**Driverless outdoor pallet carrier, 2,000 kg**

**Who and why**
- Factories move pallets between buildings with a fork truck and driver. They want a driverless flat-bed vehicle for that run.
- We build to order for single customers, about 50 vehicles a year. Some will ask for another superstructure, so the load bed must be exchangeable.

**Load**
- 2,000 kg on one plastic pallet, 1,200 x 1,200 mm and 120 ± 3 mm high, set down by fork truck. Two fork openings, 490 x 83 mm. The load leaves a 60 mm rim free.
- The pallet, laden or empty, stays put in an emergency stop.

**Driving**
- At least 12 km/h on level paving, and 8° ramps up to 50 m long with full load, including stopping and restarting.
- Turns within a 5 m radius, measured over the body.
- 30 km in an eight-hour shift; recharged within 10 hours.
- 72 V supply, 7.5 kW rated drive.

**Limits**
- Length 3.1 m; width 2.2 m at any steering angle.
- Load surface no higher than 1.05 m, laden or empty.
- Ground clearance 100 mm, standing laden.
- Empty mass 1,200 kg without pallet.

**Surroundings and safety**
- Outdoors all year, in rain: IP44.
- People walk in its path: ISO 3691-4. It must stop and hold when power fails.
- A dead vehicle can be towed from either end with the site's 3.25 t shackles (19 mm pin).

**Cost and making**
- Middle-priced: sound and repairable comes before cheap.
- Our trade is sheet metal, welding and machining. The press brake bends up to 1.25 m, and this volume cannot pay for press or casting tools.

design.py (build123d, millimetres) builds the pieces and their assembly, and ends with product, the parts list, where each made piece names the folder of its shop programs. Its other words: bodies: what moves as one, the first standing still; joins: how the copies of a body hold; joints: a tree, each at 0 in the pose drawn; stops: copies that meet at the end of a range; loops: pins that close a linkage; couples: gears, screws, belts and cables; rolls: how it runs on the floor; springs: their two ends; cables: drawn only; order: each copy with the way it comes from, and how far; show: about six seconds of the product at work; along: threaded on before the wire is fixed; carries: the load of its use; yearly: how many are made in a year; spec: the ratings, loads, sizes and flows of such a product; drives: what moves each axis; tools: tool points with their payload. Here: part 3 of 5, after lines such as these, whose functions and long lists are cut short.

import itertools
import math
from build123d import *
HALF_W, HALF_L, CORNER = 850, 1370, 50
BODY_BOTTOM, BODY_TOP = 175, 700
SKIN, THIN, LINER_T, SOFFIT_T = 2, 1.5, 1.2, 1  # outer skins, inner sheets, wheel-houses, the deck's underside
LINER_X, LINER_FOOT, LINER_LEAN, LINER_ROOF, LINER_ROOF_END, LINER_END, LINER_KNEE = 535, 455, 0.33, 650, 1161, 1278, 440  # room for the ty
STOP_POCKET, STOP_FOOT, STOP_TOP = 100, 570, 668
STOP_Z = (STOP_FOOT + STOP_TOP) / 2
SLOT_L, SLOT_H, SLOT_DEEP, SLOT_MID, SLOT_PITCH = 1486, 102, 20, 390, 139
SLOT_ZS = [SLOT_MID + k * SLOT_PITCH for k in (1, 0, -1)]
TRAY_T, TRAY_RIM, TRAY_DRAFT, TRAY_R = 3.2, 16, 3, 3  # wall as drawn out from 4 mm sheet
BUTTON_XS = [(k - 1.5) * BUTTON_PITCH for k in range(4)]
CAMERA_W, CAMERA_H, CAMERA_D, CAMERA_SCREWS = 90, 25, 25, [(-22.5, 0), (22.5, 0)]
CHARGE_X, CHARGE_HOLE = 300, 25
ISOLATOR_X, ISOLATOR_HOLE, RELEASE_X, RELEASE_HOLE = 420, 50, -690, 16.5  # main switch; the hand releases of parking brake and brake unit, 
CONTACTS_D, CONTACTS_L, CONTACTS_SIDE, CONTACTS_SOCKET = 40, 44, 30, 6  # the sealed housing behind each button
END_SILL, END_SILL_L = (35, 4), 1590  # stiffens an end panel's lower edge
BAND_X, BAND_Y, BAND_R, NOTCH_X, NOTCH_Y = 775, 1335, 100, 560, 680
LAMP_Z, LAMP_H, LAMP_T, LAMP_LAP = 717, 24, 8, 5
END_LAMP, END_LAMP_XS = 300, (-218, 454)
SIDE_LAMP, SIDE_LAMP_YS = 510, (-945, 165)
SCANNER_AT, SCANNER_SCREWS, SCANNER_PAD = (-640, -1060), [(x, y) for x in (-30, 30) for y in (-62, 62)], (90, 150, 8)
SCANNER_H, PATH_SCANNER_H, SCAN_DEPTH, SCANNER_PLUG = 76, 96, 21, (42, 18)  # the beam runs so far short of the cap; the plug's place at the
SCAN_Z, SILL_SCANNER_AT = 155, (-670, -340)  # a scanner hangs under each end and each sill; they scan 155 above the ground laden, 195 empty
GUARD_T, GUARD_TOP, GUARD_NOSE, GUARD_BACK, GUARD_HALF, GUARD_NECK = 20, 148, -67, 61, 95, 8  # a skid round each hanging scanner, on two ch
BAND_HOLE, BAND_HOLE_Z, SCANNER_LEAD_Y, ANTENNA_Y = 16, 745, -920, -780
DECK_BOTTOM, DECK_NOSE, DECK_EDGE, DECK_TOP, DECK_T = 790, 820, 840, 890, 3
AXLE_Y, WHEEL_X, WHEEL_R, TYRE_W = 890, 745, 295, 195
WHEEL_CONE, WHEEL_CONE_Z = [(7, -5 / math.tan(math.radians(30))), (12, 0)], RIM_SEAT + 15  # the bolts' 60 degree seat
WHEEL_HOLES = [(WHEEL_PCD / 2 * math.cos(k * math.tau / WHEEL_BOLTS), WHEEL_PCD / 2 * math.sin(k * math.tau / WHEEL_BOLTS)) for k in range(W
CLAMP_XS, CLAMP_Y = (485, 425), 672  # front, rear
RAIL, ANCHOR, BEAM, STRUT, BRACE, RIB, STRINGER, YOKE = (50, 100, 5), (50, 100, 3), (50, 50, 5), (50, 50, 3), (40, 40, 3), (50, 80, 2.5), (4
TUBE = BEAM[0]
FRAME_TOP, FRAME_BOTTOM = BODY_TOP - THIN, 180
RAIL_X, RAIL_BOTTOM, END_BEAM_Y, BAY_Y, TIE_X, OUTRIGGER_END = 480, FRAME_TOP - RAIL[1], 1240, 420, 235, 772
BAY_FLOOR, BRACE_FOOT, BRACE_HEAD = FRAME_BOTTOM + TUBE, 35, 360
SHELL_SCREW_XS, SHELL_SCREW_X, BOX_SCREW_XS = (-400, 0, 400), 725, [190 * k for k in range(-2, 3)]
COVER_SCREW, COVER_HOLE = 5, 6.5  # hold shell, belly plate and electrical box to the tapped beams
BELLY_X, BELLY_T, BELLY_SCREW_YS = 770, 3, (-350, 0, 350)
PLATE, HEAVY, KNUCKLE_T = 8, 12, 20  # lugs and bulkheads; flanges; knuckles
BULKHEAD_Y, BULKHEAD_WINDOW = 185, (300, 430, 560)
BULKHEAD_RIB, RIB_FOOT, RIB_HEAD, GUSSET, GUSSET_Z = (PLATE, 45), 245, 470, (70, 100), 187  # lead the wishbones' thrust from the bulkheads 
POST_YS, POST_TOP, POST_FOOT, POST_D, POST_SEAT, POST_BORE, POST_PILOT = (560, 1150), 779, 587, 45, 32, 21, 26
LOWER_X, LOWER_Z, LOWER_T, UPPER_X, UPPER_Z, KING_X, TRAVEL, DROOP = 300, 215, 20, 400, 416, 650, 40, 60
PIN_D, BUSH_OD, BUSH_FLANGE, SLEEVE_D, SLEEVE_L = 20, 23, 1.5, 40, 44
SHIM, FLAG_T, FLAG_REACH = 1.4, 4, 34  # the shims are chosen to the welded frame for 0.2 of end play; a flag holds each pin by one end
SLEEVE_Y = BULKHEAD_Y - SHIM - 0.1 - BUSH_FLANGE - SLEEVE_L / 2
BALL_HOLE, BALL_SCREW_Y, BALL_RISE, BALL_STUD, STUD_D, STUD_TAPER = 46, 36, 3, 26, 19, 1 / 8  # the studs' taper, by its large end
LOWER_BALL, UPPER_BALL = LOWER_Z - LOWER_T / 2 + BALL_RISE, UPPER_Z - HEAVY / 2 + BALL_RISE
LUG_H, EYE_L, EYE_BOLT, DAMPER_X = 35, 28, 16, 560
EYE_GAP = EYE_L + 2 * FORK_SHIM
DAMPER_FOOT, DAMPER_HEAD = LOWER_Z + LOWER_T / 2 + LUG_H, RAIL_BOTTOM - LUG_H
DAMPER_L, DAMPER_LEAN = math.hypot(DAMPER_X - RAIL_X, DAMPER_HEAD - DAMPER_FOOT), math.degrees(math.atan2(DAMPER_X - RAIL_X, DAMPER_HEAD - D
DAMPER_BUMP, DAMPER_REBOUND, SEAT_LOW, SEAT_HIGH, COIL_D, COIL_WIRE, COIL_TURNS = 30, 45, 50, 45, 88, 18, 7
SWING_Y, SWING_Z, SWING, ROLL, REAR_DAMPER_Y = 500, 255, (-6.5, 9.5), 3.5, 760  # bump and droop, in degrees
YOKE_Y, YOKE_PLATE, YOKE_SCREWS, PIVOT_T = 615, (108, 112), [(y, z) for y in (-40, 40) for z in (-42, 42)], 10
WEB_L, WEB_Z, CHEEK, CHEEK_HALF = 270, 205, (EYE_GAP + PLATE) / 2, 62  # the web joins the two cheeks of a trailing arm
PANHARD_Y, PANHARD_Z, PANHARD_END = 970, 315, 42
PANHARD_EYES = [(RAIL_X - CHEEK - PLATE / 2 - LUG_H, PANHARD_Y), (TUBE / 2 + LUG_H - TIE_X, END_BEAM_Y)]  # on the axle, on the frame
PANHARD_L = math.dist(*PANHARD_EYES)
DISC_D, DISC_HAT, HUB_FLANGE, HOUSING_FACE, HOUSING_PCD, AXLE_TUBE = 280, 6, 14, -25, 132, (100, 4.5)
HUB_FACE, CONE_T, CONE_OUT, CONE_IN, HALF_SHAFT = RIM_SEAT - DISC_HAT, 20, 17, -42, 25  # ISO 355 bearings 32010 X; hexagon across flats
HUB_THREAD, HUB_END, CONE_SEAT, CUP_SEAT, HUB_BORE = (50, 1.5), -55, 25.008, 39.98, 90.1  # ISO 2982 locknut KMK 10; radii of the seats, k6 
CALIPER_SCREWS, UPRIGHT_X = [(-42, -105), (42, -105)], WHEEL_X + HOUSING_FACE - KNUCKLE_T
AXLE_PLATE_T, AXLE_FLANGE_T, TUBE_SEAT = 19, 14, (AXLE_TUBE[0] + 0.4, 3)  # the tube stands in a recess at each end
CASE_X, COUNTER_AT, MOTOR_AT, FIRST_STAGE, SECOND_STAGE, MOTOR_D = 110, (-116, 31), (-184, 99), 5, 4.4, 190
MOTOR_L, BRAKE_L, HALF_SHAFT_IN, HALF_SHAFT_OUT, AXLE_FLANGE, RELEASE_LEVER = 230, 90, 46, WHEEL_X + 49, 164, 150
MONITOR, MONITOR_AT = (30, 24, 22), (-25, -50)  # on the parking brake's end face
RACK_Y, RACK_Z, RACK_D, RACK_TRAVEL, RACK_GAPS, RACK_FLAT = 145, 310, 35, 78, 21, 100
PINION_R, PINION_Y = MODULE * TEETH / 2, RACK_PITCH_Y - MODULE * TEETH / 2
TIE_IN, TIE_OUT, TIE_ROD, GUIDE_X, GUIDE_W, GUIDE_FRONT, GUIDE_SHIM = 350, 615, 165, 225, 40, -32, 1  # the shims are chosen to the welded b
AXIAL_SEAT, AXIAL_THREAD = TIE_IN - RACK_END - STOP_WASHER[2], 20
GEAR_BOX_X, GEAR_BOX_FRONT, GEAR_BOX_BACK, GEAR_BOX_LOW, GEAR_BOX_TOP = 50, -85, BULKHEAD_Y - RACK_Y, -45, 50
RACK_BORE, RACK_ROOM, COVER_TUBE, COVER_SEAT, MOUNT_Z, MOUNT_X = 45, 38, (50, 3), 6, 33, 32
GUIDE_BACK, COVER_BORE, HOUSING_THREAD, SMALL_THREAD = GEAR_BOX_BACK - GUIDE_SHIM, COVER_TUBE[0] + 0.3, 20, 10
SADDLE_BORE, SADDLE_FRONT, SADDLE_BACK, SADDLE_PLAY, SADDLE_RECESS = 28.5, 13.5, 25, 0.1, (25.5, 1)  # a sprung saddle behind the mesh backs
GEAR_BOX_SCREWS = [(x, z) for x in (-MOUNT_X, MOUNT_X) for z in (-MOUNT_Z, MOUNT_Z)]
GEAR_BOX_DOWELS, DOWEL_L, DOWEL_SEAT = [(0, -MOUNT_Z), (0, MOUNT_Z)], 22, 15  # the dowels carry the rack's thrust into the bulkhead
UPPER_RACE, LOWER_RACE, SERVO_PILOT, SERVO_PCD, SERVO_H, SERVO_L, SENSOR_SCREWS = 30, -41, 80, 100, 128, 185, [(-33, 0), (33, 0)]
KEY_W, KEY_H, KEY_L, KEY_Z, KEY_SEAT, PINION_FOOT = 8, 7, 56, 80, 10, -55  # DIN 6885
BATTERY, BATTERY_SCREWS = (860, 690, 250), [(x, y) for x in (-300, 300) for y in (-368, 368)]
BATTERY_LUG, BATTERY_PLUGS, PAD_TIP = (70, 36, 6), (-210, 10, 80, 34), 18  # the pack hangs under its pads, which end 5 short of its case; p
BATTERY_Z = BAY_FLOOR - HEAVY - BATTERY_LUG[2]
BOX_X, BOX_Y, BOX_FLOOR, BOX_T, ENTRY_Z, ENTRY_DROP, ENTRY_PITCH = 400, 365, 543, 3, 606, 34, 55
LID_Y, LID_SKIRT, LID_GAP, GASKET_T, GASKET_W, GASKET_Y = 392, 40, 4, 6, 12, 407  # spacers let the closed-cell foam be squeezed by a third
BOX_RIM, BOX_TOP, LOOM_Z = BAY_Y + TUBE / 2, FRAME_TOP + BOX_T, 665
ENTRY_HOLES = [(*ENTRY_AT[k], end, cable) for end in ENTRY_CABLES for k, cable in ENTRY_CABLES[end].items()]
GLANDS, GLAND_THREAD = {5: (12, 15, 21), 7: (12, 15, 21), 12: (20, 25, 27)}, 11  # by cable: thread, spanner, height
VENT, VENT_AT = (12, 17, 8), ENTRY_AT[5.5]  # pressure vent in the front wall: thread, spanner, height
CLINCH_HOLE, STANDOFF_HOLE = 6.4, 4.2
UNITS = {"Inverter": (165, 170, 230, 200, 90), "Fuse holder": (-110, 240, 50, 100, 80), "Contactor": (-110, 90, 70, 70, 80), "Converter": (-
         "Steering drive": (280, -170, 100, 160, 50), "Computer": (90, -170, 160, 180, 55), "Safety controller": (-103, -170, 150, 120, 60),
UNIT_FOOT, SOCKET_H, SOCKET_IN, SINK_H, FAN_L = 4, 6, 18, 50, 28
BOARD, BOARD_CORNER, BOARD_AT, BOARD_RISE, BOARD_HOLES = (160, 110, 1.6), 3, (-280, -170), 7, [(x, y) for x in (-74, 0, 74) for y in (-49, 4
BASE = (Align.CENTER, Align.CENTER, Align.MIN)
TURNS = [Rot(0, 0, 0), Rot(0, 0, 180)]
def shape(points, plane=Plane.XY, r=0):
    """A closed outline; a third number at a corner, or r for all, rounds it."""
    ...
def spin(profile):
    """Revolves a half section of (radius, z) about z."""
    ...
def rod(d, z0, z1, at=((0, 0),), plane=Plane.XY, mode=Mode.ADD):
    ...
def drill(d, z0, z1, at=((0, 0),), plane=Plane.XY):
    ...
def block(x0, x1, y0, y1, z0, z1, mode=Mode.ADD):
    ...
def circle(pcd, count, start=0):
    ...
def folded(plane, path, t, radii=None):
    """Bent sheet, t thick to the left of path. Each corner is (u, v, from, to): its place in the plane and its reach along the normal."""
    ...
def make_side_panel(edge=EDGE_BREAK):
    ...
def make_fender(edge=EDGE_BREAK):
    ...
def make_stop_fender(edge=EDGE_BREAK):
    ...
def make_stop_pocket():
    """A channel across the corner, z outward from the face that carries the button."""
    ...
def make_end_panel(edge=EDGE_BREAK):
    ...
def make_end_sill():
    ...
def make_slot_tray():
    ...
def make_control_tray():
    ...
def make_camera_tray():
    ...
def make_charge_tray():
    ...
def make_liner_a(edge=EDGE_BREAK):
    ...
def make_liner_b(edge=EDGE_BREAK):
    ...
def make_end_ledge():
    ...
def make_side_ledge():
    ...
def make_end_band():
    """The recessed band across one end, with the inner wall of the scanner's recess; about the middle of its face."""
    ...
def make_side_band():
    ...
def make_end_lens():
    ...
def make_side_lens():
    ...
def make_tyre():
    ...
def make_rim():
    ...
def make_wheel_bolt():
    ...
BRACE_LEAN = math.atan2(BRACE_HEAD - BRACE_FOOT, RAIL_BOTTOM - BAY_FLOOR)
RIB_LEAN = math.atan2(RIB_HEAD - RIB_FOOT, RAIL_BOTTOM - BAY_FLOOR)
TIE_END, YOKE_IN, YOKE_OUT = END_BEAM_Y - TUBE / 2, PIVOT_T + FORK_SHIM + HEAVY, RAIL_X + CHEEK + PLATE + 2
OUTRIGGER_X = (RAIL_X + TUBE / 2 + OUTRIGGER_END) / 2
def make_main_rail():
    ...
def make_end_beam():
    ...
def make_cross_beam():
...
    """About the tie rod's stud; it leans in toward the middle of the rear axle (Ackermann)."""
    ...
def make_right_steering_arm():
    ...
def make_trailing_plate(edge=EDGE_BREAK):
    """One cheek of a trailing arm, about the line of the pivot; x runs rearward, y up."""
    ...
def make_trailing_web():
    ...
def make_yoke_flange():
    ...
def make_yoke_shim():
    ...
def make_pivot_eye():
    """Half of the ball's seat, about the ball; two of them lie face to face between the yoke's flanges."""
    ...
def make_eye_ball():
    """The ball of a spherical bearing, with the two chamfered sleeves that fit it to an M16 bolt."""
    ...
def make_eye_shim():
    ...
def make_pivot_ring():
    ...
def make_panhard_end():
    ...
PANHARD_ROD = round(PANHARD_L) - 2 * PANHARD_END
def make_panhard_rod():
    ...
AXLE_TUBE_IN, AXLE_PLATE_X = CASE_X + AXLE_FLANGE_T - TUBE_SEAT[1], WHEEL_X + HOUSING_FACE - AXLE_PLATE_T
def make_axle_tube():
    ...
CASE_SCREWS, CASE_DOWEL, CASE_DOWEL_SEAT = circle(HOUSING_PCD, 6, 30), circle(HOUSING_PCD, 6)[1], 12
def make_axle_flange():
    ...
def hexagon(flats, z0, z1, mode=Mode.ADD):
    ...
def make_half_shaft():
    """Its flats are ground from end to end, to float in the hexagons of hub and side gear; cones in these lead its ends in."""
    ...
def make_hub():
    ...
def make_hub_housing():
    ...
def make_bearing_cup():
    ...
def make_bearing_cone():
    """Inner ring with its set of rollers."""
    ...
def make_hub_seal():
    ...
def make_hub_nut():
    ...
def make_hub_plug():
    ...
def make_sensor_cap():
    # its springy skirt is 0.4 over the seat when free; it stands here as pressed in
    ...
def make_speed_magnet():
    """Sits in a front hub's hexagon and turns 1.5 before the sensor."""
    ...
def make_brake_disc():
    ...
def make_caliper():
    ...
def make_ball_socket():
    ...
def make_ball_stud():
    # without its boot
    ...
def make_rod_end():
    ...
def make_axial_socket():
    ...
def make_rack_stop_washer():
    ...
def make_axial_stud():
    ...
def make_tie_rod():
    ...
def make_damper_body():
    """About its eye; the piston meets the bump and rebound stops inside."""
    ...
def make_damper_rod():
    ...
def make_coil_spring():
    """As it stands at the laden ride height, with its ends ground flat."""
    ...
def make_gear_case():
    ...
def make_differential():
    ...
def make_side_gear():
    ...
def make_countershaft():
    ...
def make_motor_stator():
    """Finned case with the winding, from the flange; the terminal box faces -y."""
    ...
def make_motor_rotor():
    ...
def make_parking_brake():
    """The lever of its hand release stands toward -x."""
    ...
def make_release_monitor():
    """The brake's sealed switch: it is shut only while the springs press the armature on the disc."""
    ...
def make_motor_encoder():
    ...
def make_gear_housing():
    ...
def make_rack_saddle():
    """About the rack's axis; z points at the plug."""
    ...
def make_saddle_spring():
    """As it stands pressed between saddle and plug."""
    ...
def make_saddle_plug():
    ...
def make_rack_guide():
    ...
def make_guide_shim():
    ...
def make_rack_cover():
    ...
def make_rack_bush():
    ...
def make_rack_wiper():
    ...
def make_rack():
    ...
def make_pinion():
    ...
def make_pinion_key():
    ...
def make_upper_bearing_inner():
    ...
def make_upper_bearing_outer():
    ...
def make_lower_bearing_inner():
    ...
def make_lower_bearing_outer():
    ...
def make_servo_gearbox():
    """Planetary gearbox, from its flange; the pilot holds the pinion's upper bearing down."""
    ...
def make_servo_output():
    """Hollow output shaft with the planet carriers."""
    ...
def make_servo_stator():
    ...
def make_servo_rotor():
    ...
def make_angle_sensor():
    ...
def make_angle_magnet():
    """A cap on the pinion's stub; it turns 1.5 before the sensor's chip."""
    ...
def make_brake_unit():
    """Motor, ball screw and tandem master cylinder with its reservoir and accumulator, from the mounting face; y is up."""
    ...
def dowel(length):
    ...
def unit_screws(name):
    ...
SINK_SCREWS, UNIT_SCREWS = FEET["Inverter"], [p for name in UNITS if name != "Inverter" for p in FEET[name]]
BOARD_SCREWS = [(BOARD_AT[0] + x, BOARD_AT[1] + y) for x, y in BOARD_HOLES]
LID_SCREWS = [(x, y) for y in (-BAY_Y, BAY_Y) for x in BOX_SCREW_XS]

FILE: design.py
BOX_DEEP = BOX_TOP - BOX_FLOOR


def make_box_tray():
    half = [(BOX_Y, -BOX_T), (BOX_Y, BOX_DEEP - BOX_T), (BOX_RIM, BOX_DEEP - BOX_T)]
    with BuildPart() as tray:
        add(folded(Plane.YZ, [(y, z, -BOX_X, BOX_X) for y, z in [*[(-y, z) for y, z in half[::-1]], *half]], BOX_T))
        drill(CLINCH_HOLE, -BOX_T, 0, UNIT_SCREWS)
        drill(5.5, -BOX_T, 0, SINK_SCREWS)
        drill(STANDOFF_HOLE, -BOX_T, 0, BOARD_SCREWS)
        drill(COVER_HOLE, 0, BOX_DEEP, LID_SCREWS)
        for x, z, end, cable in ENTRY_HOLES:
            drill(GLANDS[cable][0] + 0.3, *sorted((0, -end * BOX_Y)), [(x, z - BOX_FLOOR)], Plane.XZ)
        drill(VENT[0] + 0.3, 0, BOX_Y, [(VENT_AT[0], VENT_AT[1] - BOX_FLOOR)], Plane.XZ)
    return tray.part


def make_box_end():
    """Welded in tight; the notches at the rim's bends are filled and dressed flush for the gasket."""
    y = BOX_Y - BOX_T
    with BuildPart() as end:
        extrude(shape([(-y, 0, BOX_T), (y, 0, BOX_T), (y, BOX_DEEP), (-y, BOX_DEEP)]), BOX_T / 2, both=True)
    return end.part


def make_lid_gasket():
    """At its free thickness; it lies inside the lid's screws."""
    w, l = 2 * BOX_X - BOX_T, 2 * GASKET_Y
    with BuildPart() as gasket:
        with BuildSketch():
            RectangleRounded(w + GASKET_W, l + GASKET_W, 8)
            RectangleRounded(w - GASKET_W, l - GASKET_W, 3, mode=Mode.SUBTRACT)
        extrude(amount=-GASKET_T)
    return gasket.part


def make_box_lid():
    x, rim = BOX_X + 5 * BOX_T, BOX_X + 2 * BOX_T
    with BuildPart() as lid:
        add(folded(Plane.XZ, [(u, z, -LID_Y, LID_Y) for u, z in ((x, -LID_SKIRT), (x, BOX_T), (-x, BOX_T), (-x, -LID_SKIRT))], BOX_T))
        block(-rim, rim, -BOX_RIM, BOX_RIM, 0, BOX_T)
        drill(COVER_HOLE, 0, BOX_T, LID_SCREWS)
    return lid.part


def gland(cable):
    """Body, seals and dome nut as one, tightened on its cable."""
    d, spanner, high = GLANDS[cable]
    with BuildPart() as part:
        spin([(cable / 2, -GLAND_THREAD), (d / 2, -GLAND_THREAD), (d / 2, 0), (spanner / 2 - 0.5, 0), (spanner / 2 - 0.5, high, spanner / 6), (cable / 2, high)])
        hexagon(spanner, 1, 0.64 * high)
        drill(cable, 0, high)
    return part.part


def make_box_vent():
    """Lets the box breathe as it warms and cools. The membrane closes the bore, under a cap that is open at its sides."""
    d, spanner, high = VENT
    with BuildPart() as vent:
        spin([(0, -GLAND_THREAD), (d / 2, -GLAND_THREAD), (d / 2, 0), (spanner / 2 - 0.5, 0), (spanner / 2 - 0.5, high, 1), (0, high)])
        hexagon(spanner, 1, high / 2)
        drill(d - 4, -GLAND_THREAD, high / 2)
        for plane in (Plane.XZ, Plane.YZ):
            drill(1.5, -spanner, spanner, [(0, 0.7 * high)], plane)
    return vent.part


def boxed_unit(name, fins=0):
    """A row of keyed sockets stands at each end of its top."""
    _, _, w, l, h = UNITS[name]
    with BuildPart() as unit:
        block(-w / 2 - 17, w / 2 + 17, -l / 2, l / 2, 0, UNIT_FOOT)
        with BuildSketch():
            RectangleRounded(w, l, 5)
        extrude(amount=h - SOCKET_H)
        with GridLocations(0, l - 2 * SOCKET_IN, 1, 2):
            Box(w - 8, 14, h, align=BASE)
        if fins:
            with Locations((0, 0, h - SOCKET_H)), GridLocations(12, 0, fins, 1):
                Box(7, l - 60, 16, mode=Mode.SUBTRACT)
        drill(5.5, 0, UNIT_FOOT, unit_screws(name))
    return unit.part


def make_heat_sink():
    """Hangs under the box's floor below the inverter, in heat paste and with sealant round its screws; its fans blow along y, out of the battery bay."""
    _, _, w, l, _ = UNITS["Inverter"]
    with BuildPart() as sink:
        block(-w / 2 - 17, w / 2 + 17, -l / 2, l / 2 + FAN_L, -SINK_H, 0)
        with Locations((0, 0, -SINK_H / 2 - 3)):
            with GridLocations(9, 0, 25, 1):
                Box(7.5, l, SINK_H - 12, mode=Mode.SUBTRACT)
        fans = [(45 * k, -SINK_H / 2 - 3) for k in range(-2, 3)]
        drill(36, -l / 2 - FAN_L, -l / 2, fans, Plane.XZ)
        rod(18, -l / 2 - FAN_L, 1 - l / 2, fans, Plane.XZ)
        drill(5, -16, 0, unit_screws("Inverter"))
    return sink.part


def make_vehicle_board():
    with BuildPart() as board:
        with BuildSketch():
            RectangleRounded(*BOARD[:2], BOARD_CORNER)
        extrude(amount=BOARD[2])
        drill(3.2, 0, BOARD[2], BOARD_HOLES)
    return board.part


def make_battery():
    (w, l, h), (wide, long, t), (left, right, deep, high) = BATTERY, BATTERY_LUG, BATTERY_PLUGS
    with BuildPart() as pack:
        with BuildSketch():
            RectangleRounded(w, l, 20)
            with GridLocations(2 * BATTERY_SCREWS[-1][0], 0, 2, 1):
                Rectangle(wide, 2 * BATTERY_SCREWS[-1][1] + long)
        extrude(amount=t)
        with BuildSketch():
            RectangleRounded(w, l, 20)
        extrude(amount=h)
        block(left, right, l / 2 - deep, l / 2, h, h + high)  # power, charge and signal plugs, reached from behind over the anchor beam
        drill(11, 0, t, BATTERY_SCREWS)
    return pack.part


# ---- Controls and sensors: z points out of the panel

def operator(high):
    return ring([(0, -14), (11, -14), (11, 0), (14.5, 0), (14.5, high, 1), (0, high)])


def make_button_cap():
    return ring([(0, 0), (14.5, 0), (14.5, 9, 3), (0, 9)])


def make_key_switch():
    with BuildPart() as switch:
        add(operator(16))
        rod(18, 16, 20)
        extrude(shape([(-5, 16), (5, 16), (5, 23), (12, 27, 3), (12, 42, 7), (-12, 42, 7), (-12, 27, 3), (-5, 23)], Plane.YZ), 1.5, both=True)
    return switch.part


def make_stop_head():
    return ring([(0, 0), (9, 0), (9, 7), (20, 7), (20, 24, 9), (0, 24)])


def make_stop_guard():
    with BuildPart() as guard:
        spin([(11.2, 0), (31, 0), (31, 30, 1), (27, 30, 1), (27, 2), (11.2, 2)])
        drill(36, -40, 40, [(0, 30)], Plane.YZ)
    return guard.part


def ring_nut(d):
    with BuildPart() as nut:
        hexagon(d + 6, -6, 0)
        drill(d, -6, 0)
    return nut.part


def make_contact_block():
    """Latches on its operator and seals on the panel's back, round the ring nut; the contacts are potted, and their sockets are capped where no lead goes in."""
    r = CONTACTS_D / 2
    with BuildPart() as contacts:
        spin([(0, -11), (11, -11), (11, -7.5), (r - 3, -7.5), (r - 3, 0), (r, 0), (r, -CONTACTS_L, 3), (0, -CONTACTS_L)])
        rod(12, -CONTACTS_L - CONTACTS_SOCKET, -CONTACTS_L)
        rod(12, -r - CONTACTS_SOCKET, r + CONTACTS_SOCKET, [(0, -CONTACTS_SIDE)], Plane.YZ)
    return contacts.part


def make_charge_socket():
    return ring([(0, -32), (12, -32), (12, 0), (24, 0), (24, 4), (20, 4), (20, 17, 2), (0, 17)])


def make_isolator():
    with BuildPart() as switch:
        spin([(0, -60), (22, -60), (22, -20), (24, -20), (24, 0), (34, 0), (34, 4), (20, 4), (20, 8), (0, 8)])
        block(-30, 30, -6, 6, 4, 19)
        drill(7, -6, 6, [(22, 12)], Plane.XZ)  # for a padlock
    return switch.part


def make_release_knob():
    with BuildPart() as knob:
        spin([(0, -40), (5, -40), (5, -16), (8, -16), (8, 0), (13, 0), (13, 3), (7, 3), (7, 9), (20, 9), (20, 17, 3), (7, 17), (7, 19), (0, 19)])
        block(-0.75, 0.75, -4, 4, 9, 19, Mode.SUBTRACT)  # for its key
    return knob.part


def make_antenna():
    return ring([(0, -16), (8, -16), (8, 0), (30, 0), (30, 16, 12), (0, 16)])


def make_grommet():
    return ring([(3.6, -THIN - 3), (7.5, -THIN - 3), (9.5, -THIN - 0.5), (9.5, -THIN), (BAND_HOLE / 2, -THIN), (BAND_HOLE / 2, 0), (11, 0), (11, 3), (3.6, 3)])


def make_camera():
    with BuildPart() as camera:
        with BuildSketch():
            SlotOverall(CAMERA_W, CAMERA_H)
        extrude(amount=CAMERA_D - 1)
        drill(3, 0, 5, CAMERA_SCREWS)
    return camera.part


def make_camera_window():
    with BuildPart() as window:
        with BuildSketch():
            SlotOverall(CAMERA_W - 2, CAMERA_H - 2)
        extrude(amount=1)
    return window.part


def scanner(high):
    """It looks along -x; its plug goes on at +y or at the back."""
    window = high - 36
    with BuildPart() as unit:
        with BuildSketch():
            RectangleRounded(SCANNER_PAD[0] - 6, SCANNER_PAD[1] - 6, 8)
        extrude(amount=5)
        block(-SCANNER_PLUG[0], SCANNER_PLUG[0], -48, 52, 0, window)
        spin([(0, window), (34, window), (41, high - 6), (41, high, 3), (0, high)])
        drill(5.5, 0, 5, SCANNER_SCREWS)
    return unit.part


def make_scanner():
    return scanner(SCANNER_H)


def make_path_scanner():
    return scanner(PATH_SCANNER_H)


def led_strip(length):
    with BuildPart() as strip:
        Box(length - 2 * LAMP_H, 10, 4, align=(Align.CENTER, Align.CENTER, Align.MAX))
    return strip.part


# ---- Fasteners: screws without a locknut go in with medium threadlocker, but for the camera's and the wheel bolts, which their cone seats lock

SCREWS = {
    "Pin bolt": ("ISO4017", 12, 25), "Flag screw": ("ISO4017", 8, 12), "Damper bolt": ("ISO4762", 16, 70), "Lower ball screw": ("ISO4762", 10, 30), "Upper ball screw": ("ISO4762", 10, 25),
    "Housing screw": ("ISO4762", 12, 35), "Caliper screw": ("ISO4762", 12, 35), "Axle screw": ("ISO4762", 12, 35), "Yoke bolt": ("ISO4762", 12, 65), "Link bolt": ("ISO4762", 16, 70),
    "Bulkhead screw": ("ISO4762", 10, 25), "Servo screw": ("ISO4762", 8, 25), "Sensor screw": ("ISO4762", 4, 12), "Battery screw": ("ISO4762", 10, 20),
    "Deck bolt": ("ISO4762", 16, 220), "Shell screw": ("ISO7380", COVER_SCREW, 8), "Belly screw": ("ISO7380", COVER_SCREW, 10), "Lid screw": ("ISO7380", COVER_SCREW, 16),
    "Unit screw": ("ISO4762", 5, 12), "Sink screw": ("ISO4762", 5, 20), "Board screw": ("ISO7045", 3, 5), "Camera screw": ("ISO7045", 3, 6), "Scanner screw": ("ISO4762", 5, 12),
    "Clamp screw": ("ISO4762", 5, 35), "Foot screw": ("ISO4762", 8, 30), "Cylinder screw": ("ISO4762", 6, 16), "Bridge screw": ("ISO7380", 6, 20), "Cassette screw": ("ISO7380", 4, 20),
}
CAP_HEAD, SOCKET = {4: 7, 5: 8.5, 6: 10, 8: 13, 10: 16, 12: 18, 16: 24}, {3: 2, 4: 3, 5: 4, 6: 5, 8: 6, 10: 8, 12: 10, 16: 14}
HEX_HEAD, LOW_HEAD = {8: (13, 5.3), 12: (18, 7.5)}, {3: (5.6, 2.4), 4: (7.6, 2.2), 5: (9.5, 2.75), 6: (10.5, 3.3)}


def screw(name):
    kind, d, length = SCREWS[name]
    with BuildPart() as part:
        spin([(0, -length), (d / 2 - 0.5, -length), (d / 2, 0.5 - length), (d / 2, 0), (0, 0)])
        if kind == "ISO4017":
            hexagon(HEX_HEAD[d][0], 0, HEX_HEAD[d][1])
        else:
            across, high = (CAP_HEAD[d], d) if kind == "ISO4762" else LOW_HEAD[d]
            spin([(0, 0), (across / 2, 0), (across / 2, high, 0.1 * d if kind == "ISO4762" else 0.7 * high), (0, high)])
            hexagon(SOCKET[d] * (1 if kind == "ISO4762" else 0.8), 0.45 * high, high, Mode.SUBTRACT)
    return part.part


def make_lock_nut():
    with BuildPart() as nut:
        hexagon(24, 0, 14.8)
        rod(22.6, 14.8, 19.6)
        drill(16, 0, 19.6)
    return nut.part


def make_yoke_nut():
    with BuildPart() as nut:
        hexagon(18, 0, 10.8)
        rod(16.9, 10.8, 14.4)
        drill(12, 0, 14.4)
    return nut.part


def thin_nut(d, flats):
    with BuildPart() as nut:
        hexagon(flats, 0, d / 2)
        drill(d, 0, d / 2)
    return nut.part


def make_lid_spacer():
    return ring(band(5.3, 10, 0, LID_GAP))


def make_clinch_nut():
    """Closed at its end, as the standoff is, so that no water comes through the box's floor."""
    return ring([(2.5, -0.9), (3.2, -0.9), (3.2, 0), (4, 0), (4, 10), (0, 10), (0, 7), (2.5, 7)])


STANDOFF_L = BOX_T + BOARD_RISE


def make_standoff():
    # without the head that is pressed into the sheet
    return ring([(0, 0), (2.1, 0), (2.1, STANDOFF_L), (1.5, STANDOFF_L), (1.5, STANDOFF_L - 4), (0, STANDOFF_L - 4)])


# ---- Places. Pairs run left (+x), right; the four corners front left, front right, rear left, rear right.

SIDES = (1, -1)
FACING = {"x": {1: Rot(0, 90, 0), -1: Rot(0, -90, 0)}, "y": {1: Rot(-90, 0, 0), -1: Rot(90, 0, 0)}, "z": {1: Rot(0, 0, 0), -1: Rot(180, 0, 0)}}
FLIP, ACROSS, LENGTHWISE = Rot(180, 0, 0), Plane.YZ.location, Rot(0, 0, 90)


def put(x, y, z, axis="z", way=1):
    """A place whose z points along the named axis."""
    return Pos(x, y, z) * FACING[axis][way]


def front(side, x, y, z):
    return Pos(side * x, y - AXLE_Y, z) * Rot(0, 0, 90 - 90 * side)


def over(places, *inner):
    """Each inner place, in each of the places."""
    return [place * each for place in places for each in inner]


def spots(points, z, turn=Rot(0, 0, 0)):
    return [Pos(*p, z) * turn for p in points]


def both_ends(z):
    return Pos(0, 0, z), FLIP * Pos(0, 0, z)


def copies(piece, places):
    return [place * piece for place in places]


BEAM_Z, SILL_Z, RIB_Z = FRAME_TOP - TUBE / 2, FRAME_BOTTOM + TUBE / 2, DECK_TOP - DECK_T - RIB[1] / 2
BAY_CORNERS = [(s, e) for s in SIDES for e in (-1, 1)]
POSTS = [(s * RAIL_X, e * y) for s in SIDES for e in (-1, 1) for y in POST_YS]
HUBS = [put(s * WHEEL_X, e * AXLE_Y, WHEEL_R, "x", s) for e in (-1, 1) for s in SIDES]
SPOKED = [hub * Rot(0, 0, 90 - 90 * s) for hub, s in zip(HUBS, SIDES * 2)]
PINS = [put(x, -AXLE_Y, z, "y") for x, z in PIVOTS]
SLEEVES = over(PINS, Pos(0, 0, -SLEEVE_Y), Pos(0, 0, SLEEVE_Y))
FLAGS = [put(x, -AXLE_Y - BULKHEAD_Y - PLATE, z, "y", -1) * Rot(0, 0, 90 - 90 * up) for (x, z), up in zip(PIVOTS, FLAG_WAYS)]
BALLS = [front(s, KING_X, 0, z) for z in (LOWER_BALL, UPPER_BALL) for s in SIDES]
ROD_ENDS = [front(s, TIE_OUT, RACK_Y, RACK_Z) for s in SIDES]
AXIALS = [put(s * TIE_IN, RACK_Y - AXLE_Y, RACK_Z, "x", -s) for s in SIDES]
TIES = over(AXIALS, Pos(0, 0, (TIE_IN - TIE_OUT) / 2))
DAMPERS = [Pos(s * DAMPER_X, -AXLE_Y, DAMPER_FOOT) * Rot(0, -s * DAMPER_LEAN, 0) for s in SIDES] + [Pos(s * RAIL_X, REAR_DAMPER_Y, DAMPER_HEAD - DAMPER_L) * LENGTHWISE for s in SIDES]
EYES = over(DAMPERS, Pos(0, 0, 0), Pos(0, 0, DAMPER_L))
PIVOT = Pos(0, SWING_Y, SWING_Z) * ACROSS
PANHARD = [Pos(*a, PANHARD_Z) * Rot(0, 0, math.degrees(math.atan2(b[1] - a[1], b[0] - a[0]))) for a, b in (PANHARD_EYES, PANHARD_EYES[::-1])]
PANHARD_MIDDLE = PANHARD[0] * put(PANHARD_L / 2, 0, 0, "x")
LINKS = [PIVOT, *PANHARD]
AXLE = Pos(0, AXLE_Y, WHEEL_R)
AXLE_ENDS = [AXLE * FACING["x"][s] for s in SIDES]
MOTOR = AXLE * put(70, *MOTOR_AT, "x")
GEAR = Pos(0, RACK_Y - AXLE_Y, RACK_Z)
RACK_ENDS = [GEAR * FACING["x"][s] for s in SIDES]
PINION = GEAR * Pos(0, PINION_Y, 0)
SERVO = PINION * Pos(0, 0, GEAR_BOX_TOP)
BOLT_SEATS = [hub * Pos(0, 0, HOUSING_FACE - t) for hub, t in zip(HUBS, (KNUCKLE_T, KNUCKLE_T, AXLE_PLATE_T, AXLE_PLATE_T))]
HOUSING_BOLTS = over(BOLT_SEATS, *spots(HOUSING_SCREWS, 0, FLIP))
AXLE_FLANGES = [AXLE * turn * ACROSS * Pos(0, 0, CASE_X) for turn in TURNS]
AXLE_BOLTS = over(AXLE_FLANGES, *spots(CASE_SCREWS, AXLE_FLANGE_T))
YOKE_MIDDLE = Pos(0, YOKE_Y, SWING_Z) * ACROSS
SADDLE = GEAR * FACING["y"][1]
SWITCH = MOTOR * Pos(*MONITOR_AT, MOTOR_L + BRAKE_L)
SERVO_BOLTS = over([SERVO], *spots(circle(SERVO_PCD, 4, 45), 10))
CLAMPS = [turn * Pos(x, -CLAMP_Y, DECK_TOP) for turn, x in zip(TURNS, CLAMP_XS)]
BOX = Pos(0, 0, BOX_FLOOR)
ENTRIES = {size: [put(x, end * BOX_Y, z, "y", end) for x, z, end, d in ENTRY_HOLES if d == size] for size in GLANDS}
BOX_VENT = put(VENT_AT[0], -BOX_Y, VENT_AT[1], "y", -1)
SMALL_ENTRIES = [*ENTRIES[5], *ENTRIES[7], BOX_VENT]
SLOTS = over(TURNS, *[put(0, SKIN - HALF_L, z, "y", -1) for z in SLOT_ZS])

SLOT_FLOOR = SKIN - SLOT_DEEP
CONTROLS = over(SLOTS[:1], *[Pos(x, 0, SLOT_FLOOR) for x in BUTTON_XS])
CAMERA, (CHARGER, ISOLATOR, RELEASE) = SLOTS[1] * Pos(0, 0, SLOT_FLOOR), [SLOTS[3] * Pos(x, 0, SLOT_FLOOR) for x in (CHARGE_X, ISOLATOR_X, RELEASE_X)]
VALVE_KNOB = SLOTS[0] * Pos(RELEASE_X, 0, SLOT_FLOOR)
POCKETS = over(TURNS, Pos(HALF_W - STOP_POCKET / 2, STOP_POCKET / 2 - HALF_L, STOP_Z) * Rot(0, 0, 45) * Rot(90, 0, 0))
END_LAMPS = over(TURNS, *[put(x, -BAND_Y, LAMP_Z, "y", -1) for x in END_LAMP_XS])
SIDE_LAMPS = over(TURNS, *[Pos(BAND_X, y, LAMP_Z) * ACROSS for y in SIDE_LAMP_YS])
SCANNERS = over(TURNS, Pos(*SCANNER_AT, BODY_TOP + SCANNER_PAD[2]))
SILL_STATIONS, PATH_STATIONS = over(TURNS, Pos(*SILL_SCANNER_AT)), over(TURNS, Pos(0, SCANNER_PAD[0] / 2 - TIE_END, 0) * LENGTHWISE)
SILL_SCANNERS, PATH_SCANNERS = over(SILL_STATIONS, Pos(0, 0, SILL_SCANNER_Z) * FLIP), over(PATH_STATIONS, Pos(0, 0, PATH_SCANNER_Z) * FLIP)
GUARD_CHEEKS = [put(0, s * (SCANNER_PAD[1] + HEAVY) / 2, 0, "y", -1) for s in SIDES]
PANEL_BACKS = over(CONTROLS, Pos(0, 0, -TRAY_T)) + over(POCKETS, Pos(0, 0, -SKIN))
ANTENNAS = over(TURNS, put(-NOTCH_X, ANTENNA_Y, BAND_HOLE_Z, "x", -1))

if __name__ == "__main__":
    assembly = Compound(children=[
        *copies(make_main_rail(), [Pos(s * RAIL_X, 0, FRAME_TOP - RAIL[1] / 2) * LENGTHWISE for s in SIDES]),  # Main rail
        *copies(make_end_beam(), over(TURNS, Pos(0, -END_BEAM_Y, BEAM_Z))),  # End beam
        *copies(make_cross_beam(), over(TURNS, Pos(0, -BAY_Y, BEAM_Z))),  # Cross beam
        *copies(make_outrigger(), [Pos(s * OUTRIGGER_X, e * BAY_Y, BEAM_Z) * Rot(0, 0, 90 - 90 * s) for s, e in BAY_CORNERS]),  # Outrigger
        *copies(make_bay_post(), [Pos(s * RAIL_X, e * BAY_Y, (BAY_FLOOR + RAIL_BOTTOM) / 2) * Rot(0, 90, 0) for s, e in BAY_CORNERS]),  # Bay post
        *copies(make_bay_brace(), [Location(Plane((s * RAIL_X, e * (BRACE_FOOT + BRACE_HEAD) / 2, (BAY_FLOOR + RAIL_BOTTOM) / 2), (0, e * math.sin(BRACE_LEAN), math.cos(BRACE_LEAN)), (-e, 0, 0))) for s, e in BAY_CORNERS]),  # Bay brace
        *copies(make_bay_sill(), [Pos(s * RAIL_X, 0, SILL_Z) * LENGTHWISE * FLIP for s in SIDES]),  # Bay sill
        *copies(make_bay_cross(), over(TURNS, Pos(0, -BAY_Y, SILL_Z))),  # Bay cross
        *copies(make_front_tie(), [Pos(s * TIE_X, -(TIE_END + BAY_Y + TUBE / 2) / 2, SILL_Z) * LENGTHWISE for s in SIDES]),  # Front tie
        *copies(make_end_post(), over(TURNS, *[Pos(s * TIE_X, -END_BEAM_Y, (BAY_FLOOR + FRAME_TOP - TUBE) / 2) * Rot(0, 90, 0) for s in SIDES])),  # End post
        *copies(make_tow_beam(), over(TURNS, Pos(0, -END_BEAM_Y, SILL_Z))),  # Tow beam
        rear_brace_foot(1) * make_rear_brace(),  # Rear brace-1
        rear_brace_foot(-1) * make_right_rear_brace(),  # Right rear brace-1
        *copies(make_tow_eye(), over(TURNS, *[Pos(s * (TIE_X - (TUBE + HEAVY) / 2), -END_BEAM_Y, 0) * ACROSS for s in SIDES])),  # Tow eye
        *copies(make_scanner_bracket(), over(PATH_SCANNERS + SILL_SCANNERS, Pos(0, 0, -SCANNER_PAD[2]))),  # Scanner bracket
        *copies(make_scanner_guard(), over(PATH_STATIONS + SILL_STATIONS, Pos(0, 0, GUARD_TOP - GUARD_T))),  # Scanner guard
        *copies(make_path_cheek(), over(PATH_STATIONS, *GUARD_CHEEKS)),  # Path cheek
        *copies(make_sill_cheek(), over(SILL_STATIONS, *GUARD_CHEEKS)),  # Sill cheek
        Pos(0, BAY_Y, BAY_FLOOR + RAIL[1] / 2) * make_anchor_beam(),  # Anchor beam-1
        *copies(make_bulkhead(), [put(0, y - AXLE_Y, 0, "y", -1) for y in (-BULKHEAD_Y, BULKHEAD_Y + PLATE)]),  # Bulkhead
        *copies(make_bulkhead_rib(), [Location(Plane((s * (RIB_FOOT + RIB_HEAD) / 2, e * (BULKHEAD_Y + PLATE + BULKHEAD_RIB[1] / 2) - AXLE_Y, (BAY_FLOOR + RAIL_BOTTOM) / 2), (s * math.sin(RIB_LEAN), 0, math.cos(RIB_LEAN)), (0, s, 0))) for s, e in BAY_CORNERS]),  # Bulkhead rib
        *copies(make_bulkhead_gusset(), [Location(Plane((s * (TIE_X + TUBE / 2), e * (BULKHEAD_Y + PLATE) - AXLE_Y, GUSSET_Z + PLATE / 2), (s, 0, 0), (0, 0, s * e))) for s, e in BAY_CORNERS]),  # Bulkhead gusset
        *copies(make_edge_guard(), [Pos(0, e * (BULKHEAD_Y + PLATE / 2) - AXLE_Y, RAIL_BOTTOM) for e in (-1, 1)]),  # Edge guard
        *copies(make_damper_lug(), [put(s * RAIL_X, e * CHEEK - AXLE_Y, DAMPER_HEAD, "y") for s, e in BAY_CORNERS] + over(EYES[5::2], put(0, -CHEEK, 0, "y"), put(0, CHEEK, 0, "y"))),  # Damper lug
        *copies(make_damper_lug(), [put(s * DAMPER_X, e * CHEEK - AXLE_Y, DAMPER_FOOT, "y", -1) for s, e in BAY_CORNERS]),  # Damper lug
        *copies(make_damper_lug(), [Pos(*p, PANHARD_Z + e * CHEEK) * Rot(0, 0, 90 * s) for p, s in zip(PANHARD_EYES, SIDES) for e in SIDES]),  # Damper lug
        *copies(make_swing_lug(), over([PIVOT], *[Pos(0, 0, s * CHEEK) for s in SIDES])),  # Swing lug
        *copies(make_battery_pad(), [Pos(x, y, BAY_FLOOR - HEAVY) * TURNS[y < 0] for x, y in BATTERY_SCREWS]),  # Battery pad
        *copies(make_deck_post(), spots(POSTS, POST_FOOT)),  # Deck post
        Pos(0, 0, FRAME_BOTTOM - BELLY_T) * make_belly_plate(),  # Belly plate-1
        *copies(screw("Belly screw"), spots(BELLY_SCREWS, FRAME_BOTTOM - BELLY_T, FLIP)),  # Belly screw

        *copies(make_lower_wishbone(), [front(s, LOWER_X, 0, LOWER_Z) for s in SIDES]),  # Lower wishbone
        *copies(make_upper_wishbone(), [front(s, UPPER_X, 0, UPPER_Z) for s in SIDES]),  # Upper wishbone
        *copies(make_pivot_sleeve(), SLEEVES),  # Pivot sleeve
        *copies(make_pivot_bush(), over(SLEEVES, *both_ends(SLEEVE_L / 2))),  # Pivot bush
        *copies(make_pivot_shim(), over(PINS, *both_ends(BULKHEAD_Y - SHIM))),  # Pivot shim
        *copies(make_wishbone_pin(), FLAGS),  # Wishbone pin
        *copies(make_pin_flag(), FLAGS),  # Pin flag
        *copies(screw("Pin bolt"), over(FLAGS, Pos(0, 0, FLAG_T))),  # Pin bolt
        *copies(screw("Flag screw"), over(FLAGS, Pos(0, FLAG_REACH, FLAG_T))),  # Flag screw
        *copies(make_ball_socket(), BALLS),  # Ball socket
        *copies(make_ball_stud(), BALLS),  # Ball stud
        *copies(screw("Lower ball screw"), over(BALLS[:2], *[Pos(0, e * BALL_SCREW_Y, LOWER_T - BALL_RISE) for e in SIDES])),  # Lower ball screw
        *copies(screw("Upper ball screw"), over(BALLS[2:], *[Pos(0, e * BALL_SCREW_Y, HEAVY - BALL_RISE) for e in SIDES])),  # Upper ball screw
        *copies(make_upright(), [Pos(s * (UPRIGHT_X + KNUCKLE_T / 2), -AXLE_Y, WHEEL_R) * ACROSS for s in SIDES]),  # Upright
        *copies(make_knuckle_lug(), over(BALLS, Pos(0, 0, -BALL_STUD - KNUCKLE_T / 2))),  # Knuckle lug
        Pos(TIE_OUT, RACK_Y - AXLE_Y, RACK_Z - BALL_STUD - KNUCKLE_T / 2) * make_steering_arm(),  # Steering arm-1
        Pos(-TIE_OUT, RACK_Y - AXLE_Y, RACK_Z - BALL_STUD - KNUCKLE_T / 2) * make_right_steering_arm(),  # Right steering arm-1
        *copies(make_lock_nut(), over(BALLS + ROD_ENDS, put(0, 0, -BALL_STUD - KNUCKLE_T, "z", -1))),  # Stud nut
        *copies(make_damper_body(), DAMPERS),  # Damper body
        *copies(make_damper_rod(), EYES[1::2]),  # Damper rod
        *copies(make_eye_ball(), over(EYES, FACING["y"][1])),  # Damper ball
        *copies(make_eye_shim(), over(over(EYES, FACING["y"][1]) + LINKS, *both_ends(EYE_L / 2))),  # Eye shim
        *copies(make_coil_spring(), over(DAMPERS, Pos(0, 0, SEAT_LOW))),  # Coil spring
        *copies(screw("Damper bolt"), over(EYES, put(0, -EYE_GAP / 2 - PLATE, 0, "y", -1))),  # Damper bolt
        *copies(make_lock_nut(), over(EYES, put(0, EYE_GAP / 2 + PLATE, 0, "y"))),  # Damper nut

        *copies(make_hub_housing(), HUBS),  # Hub housing
        *copies(make_bearing_cup(), over(HUBS, Pos(0, 0, CONE_OUT - CONE_T), Pos(0, 0, CONE_IN + CONE_T) * FLIP)),  # Bearing cup
        *copies(make_bearing_cone(), over(HUBS, Pos(0, 0, CONE_OUT - CONE_T), Pos(0, 0, CONE_IN + CONE_T) * FLIP)),  # Bearing cone
        *copies(make_hub_seal(), over(HUBS, Pos(0, 0, CONE_OUT + 2))),  # Hub seal
        *copies(make_hub(), SPOKED),  # Hub
        *copies(make_hub_nut(), over(HUBS, Pos(0, 0, CONE_IN))),  # Hub nut
        *copies(make_hub_plug(), over(HUBS, Pos(0, 0, HALF_SHAFT_OUT - WHEEL_X + 0.5))),  # Hub plug
        *copies(make_speed_magnet(), over(SPOKED[:2], Pos(0, 0, HUB_END))),  # Speed magnet
        *copies(make_sensor_cap(), BOLT_SEATS[:2]),  # Wheel speed sensor
        *copies(screw("Housing screw"), HOUSING_BOLTS),  # Housing screw
        *copies(make_brake_disc(), SPOKED),  # Brake disc
        *copies(make_caliper(), HUBS),  # Caliper
        *copies(screw("Caliper screw"), over(BOLT_SEATS, *spots(CALIPER_SCREWS, 0, FLIP))),  # Caliper screw
        *copies(make_rim(), SPOKED),  # Rim
        *copies(make_tyre(), HUBS),  # Tyre
        *copies(make_wheel_bolt(), over(SPOKED, *spots(WHEEL_HOLES, WHEEL_CONE_Z))),  # Wheel bolt

        *copies(make_axle_tube(), over(AXLE_ENDS, Pos(0, 0, AXLE_TUBE_IN))),  # Axle tube
        *copies(make_axle_flange(), AXLE_FLANGES),  # Axle flange
        *copies(dowel(DOWEL_L), over(AXLE_FLANGES, Pos(*CASE_DOWEL, -CASE_DOWEL_SEAT))),  # Axle dowel
        *copies(screw("Axle screw"), AXLE_BOLTS),  # Axle screw
        *copies(make_axle_plate(), over([AXLE * ACROSS], *both_ends(AXLE_PLATE_X + AXLE_PLATE_T / 2))),  # Axle plate
        *copies(make_trailing_plate(), [Pos(s * RAIL_X + e * CHEEK, SWING_Y, SWING_Z) * ACROSS for s, e in BAY_CORNERS]),  # Trailing plate
        *copies(make_trailing_web(), [Pos(s * RAIL_X, YOKE_Y + (YOKE[0] + WEB_L) / 2 + 6, WEB_Z) for s in SIDES]),  # Trailing web
        *copies(make_yoke_tube(), [Pos(s * (YOKE_IN + YOKE_OUT) / 2, YOKE_Y, SWING_Z) for s in SIDES]),  # Yoke tube
        *copies(make_yoke_flange(), over([YOKE_MIDDLE], *both_ends(YOKE_IN - HEAVY / 2))),  # Yoke flange
        *copies(make_yoke_shim(), over([YOKE_MIDDLE], *both_ends(PIVOT_T))),  # Yoke shim
        *copies(make_pivot_eye(), over([PIVOT], *both_ends(0))),  # Pivot eye
        PIVOT * make_pivot_ring(),  # Pivot ring-1
        PIVOT * make_eye_ball(),  # Pivot ball-1
        *copies(screw("Yoke bolt"), over([YOKE_MIDDLE], *spots(YOKE_SCREWS, -YOKE_IN, FLIP))),  # Yoke bolt
        *copies(make_yoke_nut(), over([YOKE_MIDDLE], *spots(YOKE_SCREWS, YOKE_IN))),  # Yoke nut
        PANHARD_MIDDLE * make_panhard_rod(),  # Panhard rod-1
        *copies(thin_nut(16, 24), over([PANHARD_MIDDLE], *both_ends(PANHARD_ROD / 2)[::-1])),  # Panhard nut
        *copies(make_panhard_end(), PANHARD),  # Panhard end
        *copies(make_eye_ball(), PANHARD),  # Panhard ball
        *copies(screw("Link bolt"), over(LINKS, Pos(0, 0, EYE_GAP / 2 + PLATE))),  # Link bolt
        *copies(make_lock_nut(), over(LINKS, put(0, 0, -EYE_GAP / 2 - PLATE, "z", -1))),  # Link nut
        *copies(make_half_shaft(), over(AXLE_ENDS, Pos(0, 0, HALF_SHAFT_IN))),  # Half shaft
        AXLE * make_gear_case(),  # Gear case-1
        AXLE_ENDS[0] * make_differential(),  # Differential-1
        *copies(make_side_gear(), AXLE_ENDS),  # Side gear
        AXLE * put(0, *COUNTER_AT, "x") * make_countershaft(),  # Countershaft-1
        MOTOR * make_motor_stator(),  # Traction stator-1
        MOTOR * make_motor_rotor(),  # Traction rotor-1
        MOTOR * Pos(0, 0, MOTOR_L) * make_parking_brake(),  # Parking brake-1
        SWITCH * make_release_monitor(),  # Release monitor-1
        MOTOR * Pos(0, 0, MOTOR_L + BRAKE_L) * make_motor_encoder(),  # Traction encoder-1

        GEAR * make_gear_housing(),  # Gear housing-1
        *copies(dowel(DOWEL_L), over([GEAR], *[put(x, GEAR_BOX_BACK + PLATE - DOWEL_L, z, "y") for x, z in GEAR_BOX_DOWELS])),  # Housing dowel
        *copies(make_rack_guide(), [GEAR * Rot(0, 90 - 90 * s, 0) * Pos(GUIDE_X, 0, 0) for s in SIDES]),  # Rack guide
        *copies(make_guide_shim(), [GEAR * put(s * GUIDE_X, GUIDE_BACK, 0, "y") for s in SIDES]),  # Guide shim
        *copies(make_rack_cover(), over(RACK_ENDS, Pos(0, 0, (GEAR_BOX_X + GUIDE_X - GUIDE_W / 2) / 2))),  # Rack cover
        *copies(make_rack_bush(), over(RACK_ENDS, Pos(0, 0, GUIDE_X - GUIDE_W / 2 + COVER_SEAT))),  # Rack bush
        *copies(make_rack_wiper(), over(RACK_ENDS, Pos(0, 0, GUIDE_X + GUIDE_W / 2 - 7))),  # Rack wiper
        GEAR * make_rack(),  # Rack-1
        SADDLE * make_rack_saddle(),  # Rack saddle-1
        SADDLE * Pos(0, 0, SADDLE_BACK - SADDLE_RECESS[1]) * make_saddle_spring(),  # Saddle spring-1
        SADDLE * Pos(0, 0, SADDLE_BACK + SADDLE_PLAY) * make_saddle_plug(),  # Saddle plug-1
        PINION * LENGTHWISE * make_pinion(),  # Pinion-1
        PINION * LENGTHWISE * Pos(KEY_SEAT, 0, KEY_Z) * make_pinion_key(),  # Pinion key-1
        PINION * Pos(0, 0, UPPER_RACE) * make_upper_bearing_inner(),  # Upper bearing inner-1
        PINION * Pos(0, 0, UPPER_RACE) * make_upper_bearing_outer(),  # Upper bearing outer-1
        PINION * Pos(0, 0, LOWER_RACE) * make_lower_bearing_inner(),  # Lower bearing inner-1
        PINION * Pos(0, 0, LOWER_RACE) * make_lower_bearing_outer(),  # Lower bearing outer-1
        SERVO * make_servo_gearbox(),  # Servo gearbox-1
        SERVO * LENGTHWISE * make_servo_output(),  # Servo output-1
        SERVO * Pos(0, 0, SERVO_H) * Rot(0, 0, 45) * make_servo_stator(),  # Servo stator-1
        SERVO * Pos(0, 0, SERVO_H) * make_servo_rotor(),  # Servo rotor-1
        *copies(screw("Servo screw"), SERVO_BOLTS),  # Servo screw
        PINION * put(0, 0, GEAR_BOX_LOW, "z", -1) * make_angle_sensor(),  # Angle sensor-1
        PINION * Pos(0, 0, PINION_FOOT) * make_angle_magnet(),  # Angle magnet-1
        *copies(screw("Sensor screw"), over([PINION], *spots(SENSOR_SCREWS, GEAR_BOX_LOW - 4, FLIP))),  # Sensor screw
        *copies(screw("Bulkhead screw"), [put(x, BULKHEAD_Y + PLATE - AXLE_Y, RACK_Z + z, "y") for x, z in GEAR_BOX_SCREWS + GUIDE_SCREWS]),  # Bulkhead screw
        *copies(screw("Bulkhead screw"), [put(x, -BULKHEAD_Y - PLATE - AXLE_Y, RACK_Z + z, "y", -1) for x, z in GEAR_BOX_SCREWS]),  # Bulkhead screw
        put(0, -BULKHEAD_Y - AXLE_Y, RACK_Z, "y") * Rot(0, 0, 180) * make_brake_unit(),  # Brake unit-1
        *copies(make_axial_socket(), AXIALS),  # Axial socket
        *copies(make_rack_stop_washer(), over(AXIALS, Pos(0, 0, AXIAL_SEAT))),  # Rack stop washer
        *copies(make_axial_stud(), AXIALS),  # Axial stud
        *copies(make_tie_rod(), TIES),  # Tie rod
        *copies(thin_nut(14, 21), over(TIES, *both_ends(TIE_ROD / 2))),  # Tie nut
        *copies(make_rod_end(), ROD_ENDS),  # Rod end
        *copies(make_ball_stud(), ROD_ENDS),  # Rod end stud

        Pos(0, 0, BATTERY_Z) * make_battery(),  # Battery-1
        *copies(screw("Battery screw"), spots(BATTERY_SCREWS, BATTERY_Z, FLIP)),  # Battery screw
        BOX * make_box_tray(),  # Box tray-1
        *copies(make_box_end(), [BOX * Pos(s * (BOX_X - BOX_T / 2), 0, 0) * ACROSS for s in SIDES]),  # Box end
        Pos(0, 0, BOX_TOP + LID_GAP) * make_lid_gasket(),  # Lid gasket-1
        Pos(0, 0, BOX_TOP + LID_GAP) * make_box_lid(),  # Box lid-1
        *copies(make_lid_spacer(), spots(LID_SCREWS, BOX_TOP)),  # Lid spacer
        *copies(screw("Lid screw"), spots(LID_SCREWS, BOX_TOP + LID_GAP + BOX_T)),  # Lid screw
        *copies(gland(5), ENTRIES[5]),  # Signal gland
        *copies(gland(7), ENTRIES[7]),  # Supply gland
        *copies(gland(12), ENTRIES[12]),  # Power gland
        BOX_VENT * make_box_vent(),  # Box vent-1
        *copies(ring_nut(12), over(SMALL_ENTRIES, Pos(0, 0, -BOX_T))),  # Small gland nut
        *copies(ring_nut(20), over(ENTRIES[12], Pos(0, 0, -BOX_T))),  # Large gland nut
        *copies(make_clinch_nut(), over([BOX], *spots(UNIT_SCREWS, -BOX_T, FLIP))),  # Clinch nut
        *copies(screw("Unit screw"), over([BOX], *spots(UNIT_SCREWS, UNIT_FOOT))),  # Unit screw
        BOX * Pos(UNITS["Inverter"][:2]) * boxed_unit("Inverter"),  # Inverter-1
        BOX * Pos(*UNITS["Inverter"][:2], -BOX_T) * make_heat_sink(),  # Heat sink-1
        *copies(screw("Sink screw"), over([BOX], *spots(SINK_SCREWS, UNIT_FOOT))),  # Sink screw
        BOX * Pos(UNITS["Fuse holder"][:2]) * boxed_unit("Fuse holder"),  # Fuse holder-1
        BOX * Pos(UNITS["Contactor"][:2]) * boxed_unit("Contactor"),  # Contactor-1
        BOX * Pos(UNITS["Converter"][:2]) * boxed_unit("Converter"),  # Converter-1
        BOX * Pos(UNITS["Steering drive"][:2]) * boxed_unit("Steering drive"),  # Steering drive-1
        BOX * Pos(UNITS["Computer"][:2]) * boxed_unit("Computer", 12),  # Computer-1
        BOX * Pos(UNITS["Safety controller"][:2]) * boxed_unit("Safety controller"),  # Safety controller-1
        BOX * Pos(UNITS["Tilt sensor"][:2]) * boxed_unit("Tilt sensor"),  # Tilt sensor-1
        BOX * Pos(*BOARD_AT, BOARD_RISE) * make_vehicle_board(),  # Vehicle board-1
        *copies(make_standoff(), over([BOX], *spots(BOARD_SCREWS, -BOX_T))),  # Standoff
        *copies(screw("Board screw"), over([BOX], *spots(BOARD_SCREWS, BOARD_RISE + BOARD[2]))),  # Board screw

        *copies(make_side_panel(), over(TURNS, Pos(HALF_W, 0, 0))),  # Side panel
        *copies(make_fender(), over(TURNS, Pos(HALF_W, HALF_L, 0))),  # Fender
        *copies(make_stop_fender(), over(TURNS, Pos(HALF_W, -HALF_L, 0))),  # Stop fender
        *copies(make_stop_pocket(), POCKETS),  # Stop pocket
        *copies(make_end_panel(), over(TURNS, Pos(0, -HALF_L, 0))),  # End panel
        *copies(make_end_sill(), over(TURNS, Pos(0, SKIN + END_SILL[0] / 2 - HALF_L, BODY_BOTTOM + END_SILL[1] / 2))),  # End sill
        *copies(make_liner_a(), over(TURNS, Pos(LINER_X, AXLE_Y, 0))),  # Liner A
        *copies(make_liner_b(), over(TURNS, Pos(LINER_X, -AXLE_Y, 0))),  # Liner B
        *copies(make_end_ledge(), over(TURNS, Pos(0, -HALF_L, FRAME_TOP))),  # End ledge
        *copies(make_side_ledge(), over(TURNS, Pos(HALF_W, 0, FRAME_TOP))),  # Side ledge
        *copies(make_end_band(), over(TURNS, Pos(0, -BAND_Y, BODY_TOP))),  # End band
        *copies(make_side_band(), over(TURNS, Pos(BAND_X, 0, BODY_TOP))),  # Side band
        *copies(make_scanner_pad(), over(SCANNERS, Pos(0, 0, -SCANNER_PAD[2]))),  # Scanner pad
        *copies(screw("Shell screw"), over(TURNS, *spots([(x, -END_BEAM_Y) for x in SHELL_SCREW_XS] + [(SHELL_SCREW_X, e * BAY_Y) for e in SIDES], BODY_TOP))),  # Shell screw
        SLOTS[0] * make_control_tray(),  # Control tray-1
        SLOTS[1] * make_camera_tray(),  # Camera tray-1
        SLOTS[3] * make_charge_tray(),  # Charge tray-1
        *copies(make_slot_tray(), [SLOTS[2], *SLOTS[4:]]),  # Slot tray

        *copies(make_end_lens(), END_LAMPS),  # End lens
        *copies(make_side_lens(), SIDE_LAMPS),  # Side lens
        *copies(led_strip(END_LAMP), END_LAMPS),  # End LED strip
        *copies(led_strip(SIDE_LAMP), SIDE_LAMPS),  # Side LED strip
        CONTROLS[0] * make_key_switch(),  # Key switch-1
        *copies(operator(16), CONTROLS[1:]),  # Button body
        CONTROLS[1] * Pos(0, 0, 16) * make_button_cap(),  # Start cap-1
        CONTROLS[2] * Pos(0, 0, 16) * make_button_cap(),  # Halt cap-1
        CONTROLS[3] * Pos(0, 0, 16) * make_button_cap(),  # Reset cap-1
        *copies(make_stop_guard(), POCKETS),  # Stop guard
        *copies(operator(11), over(POCKETS, Pos(0, 0, 2))),  # Stop body
        *copies(make_stop_head(), over(POCKETS, Pos(0, 0, 13))),  # Stop head
        *copies(ring_nut(22), PANEL_BACKS),  # Ring nut
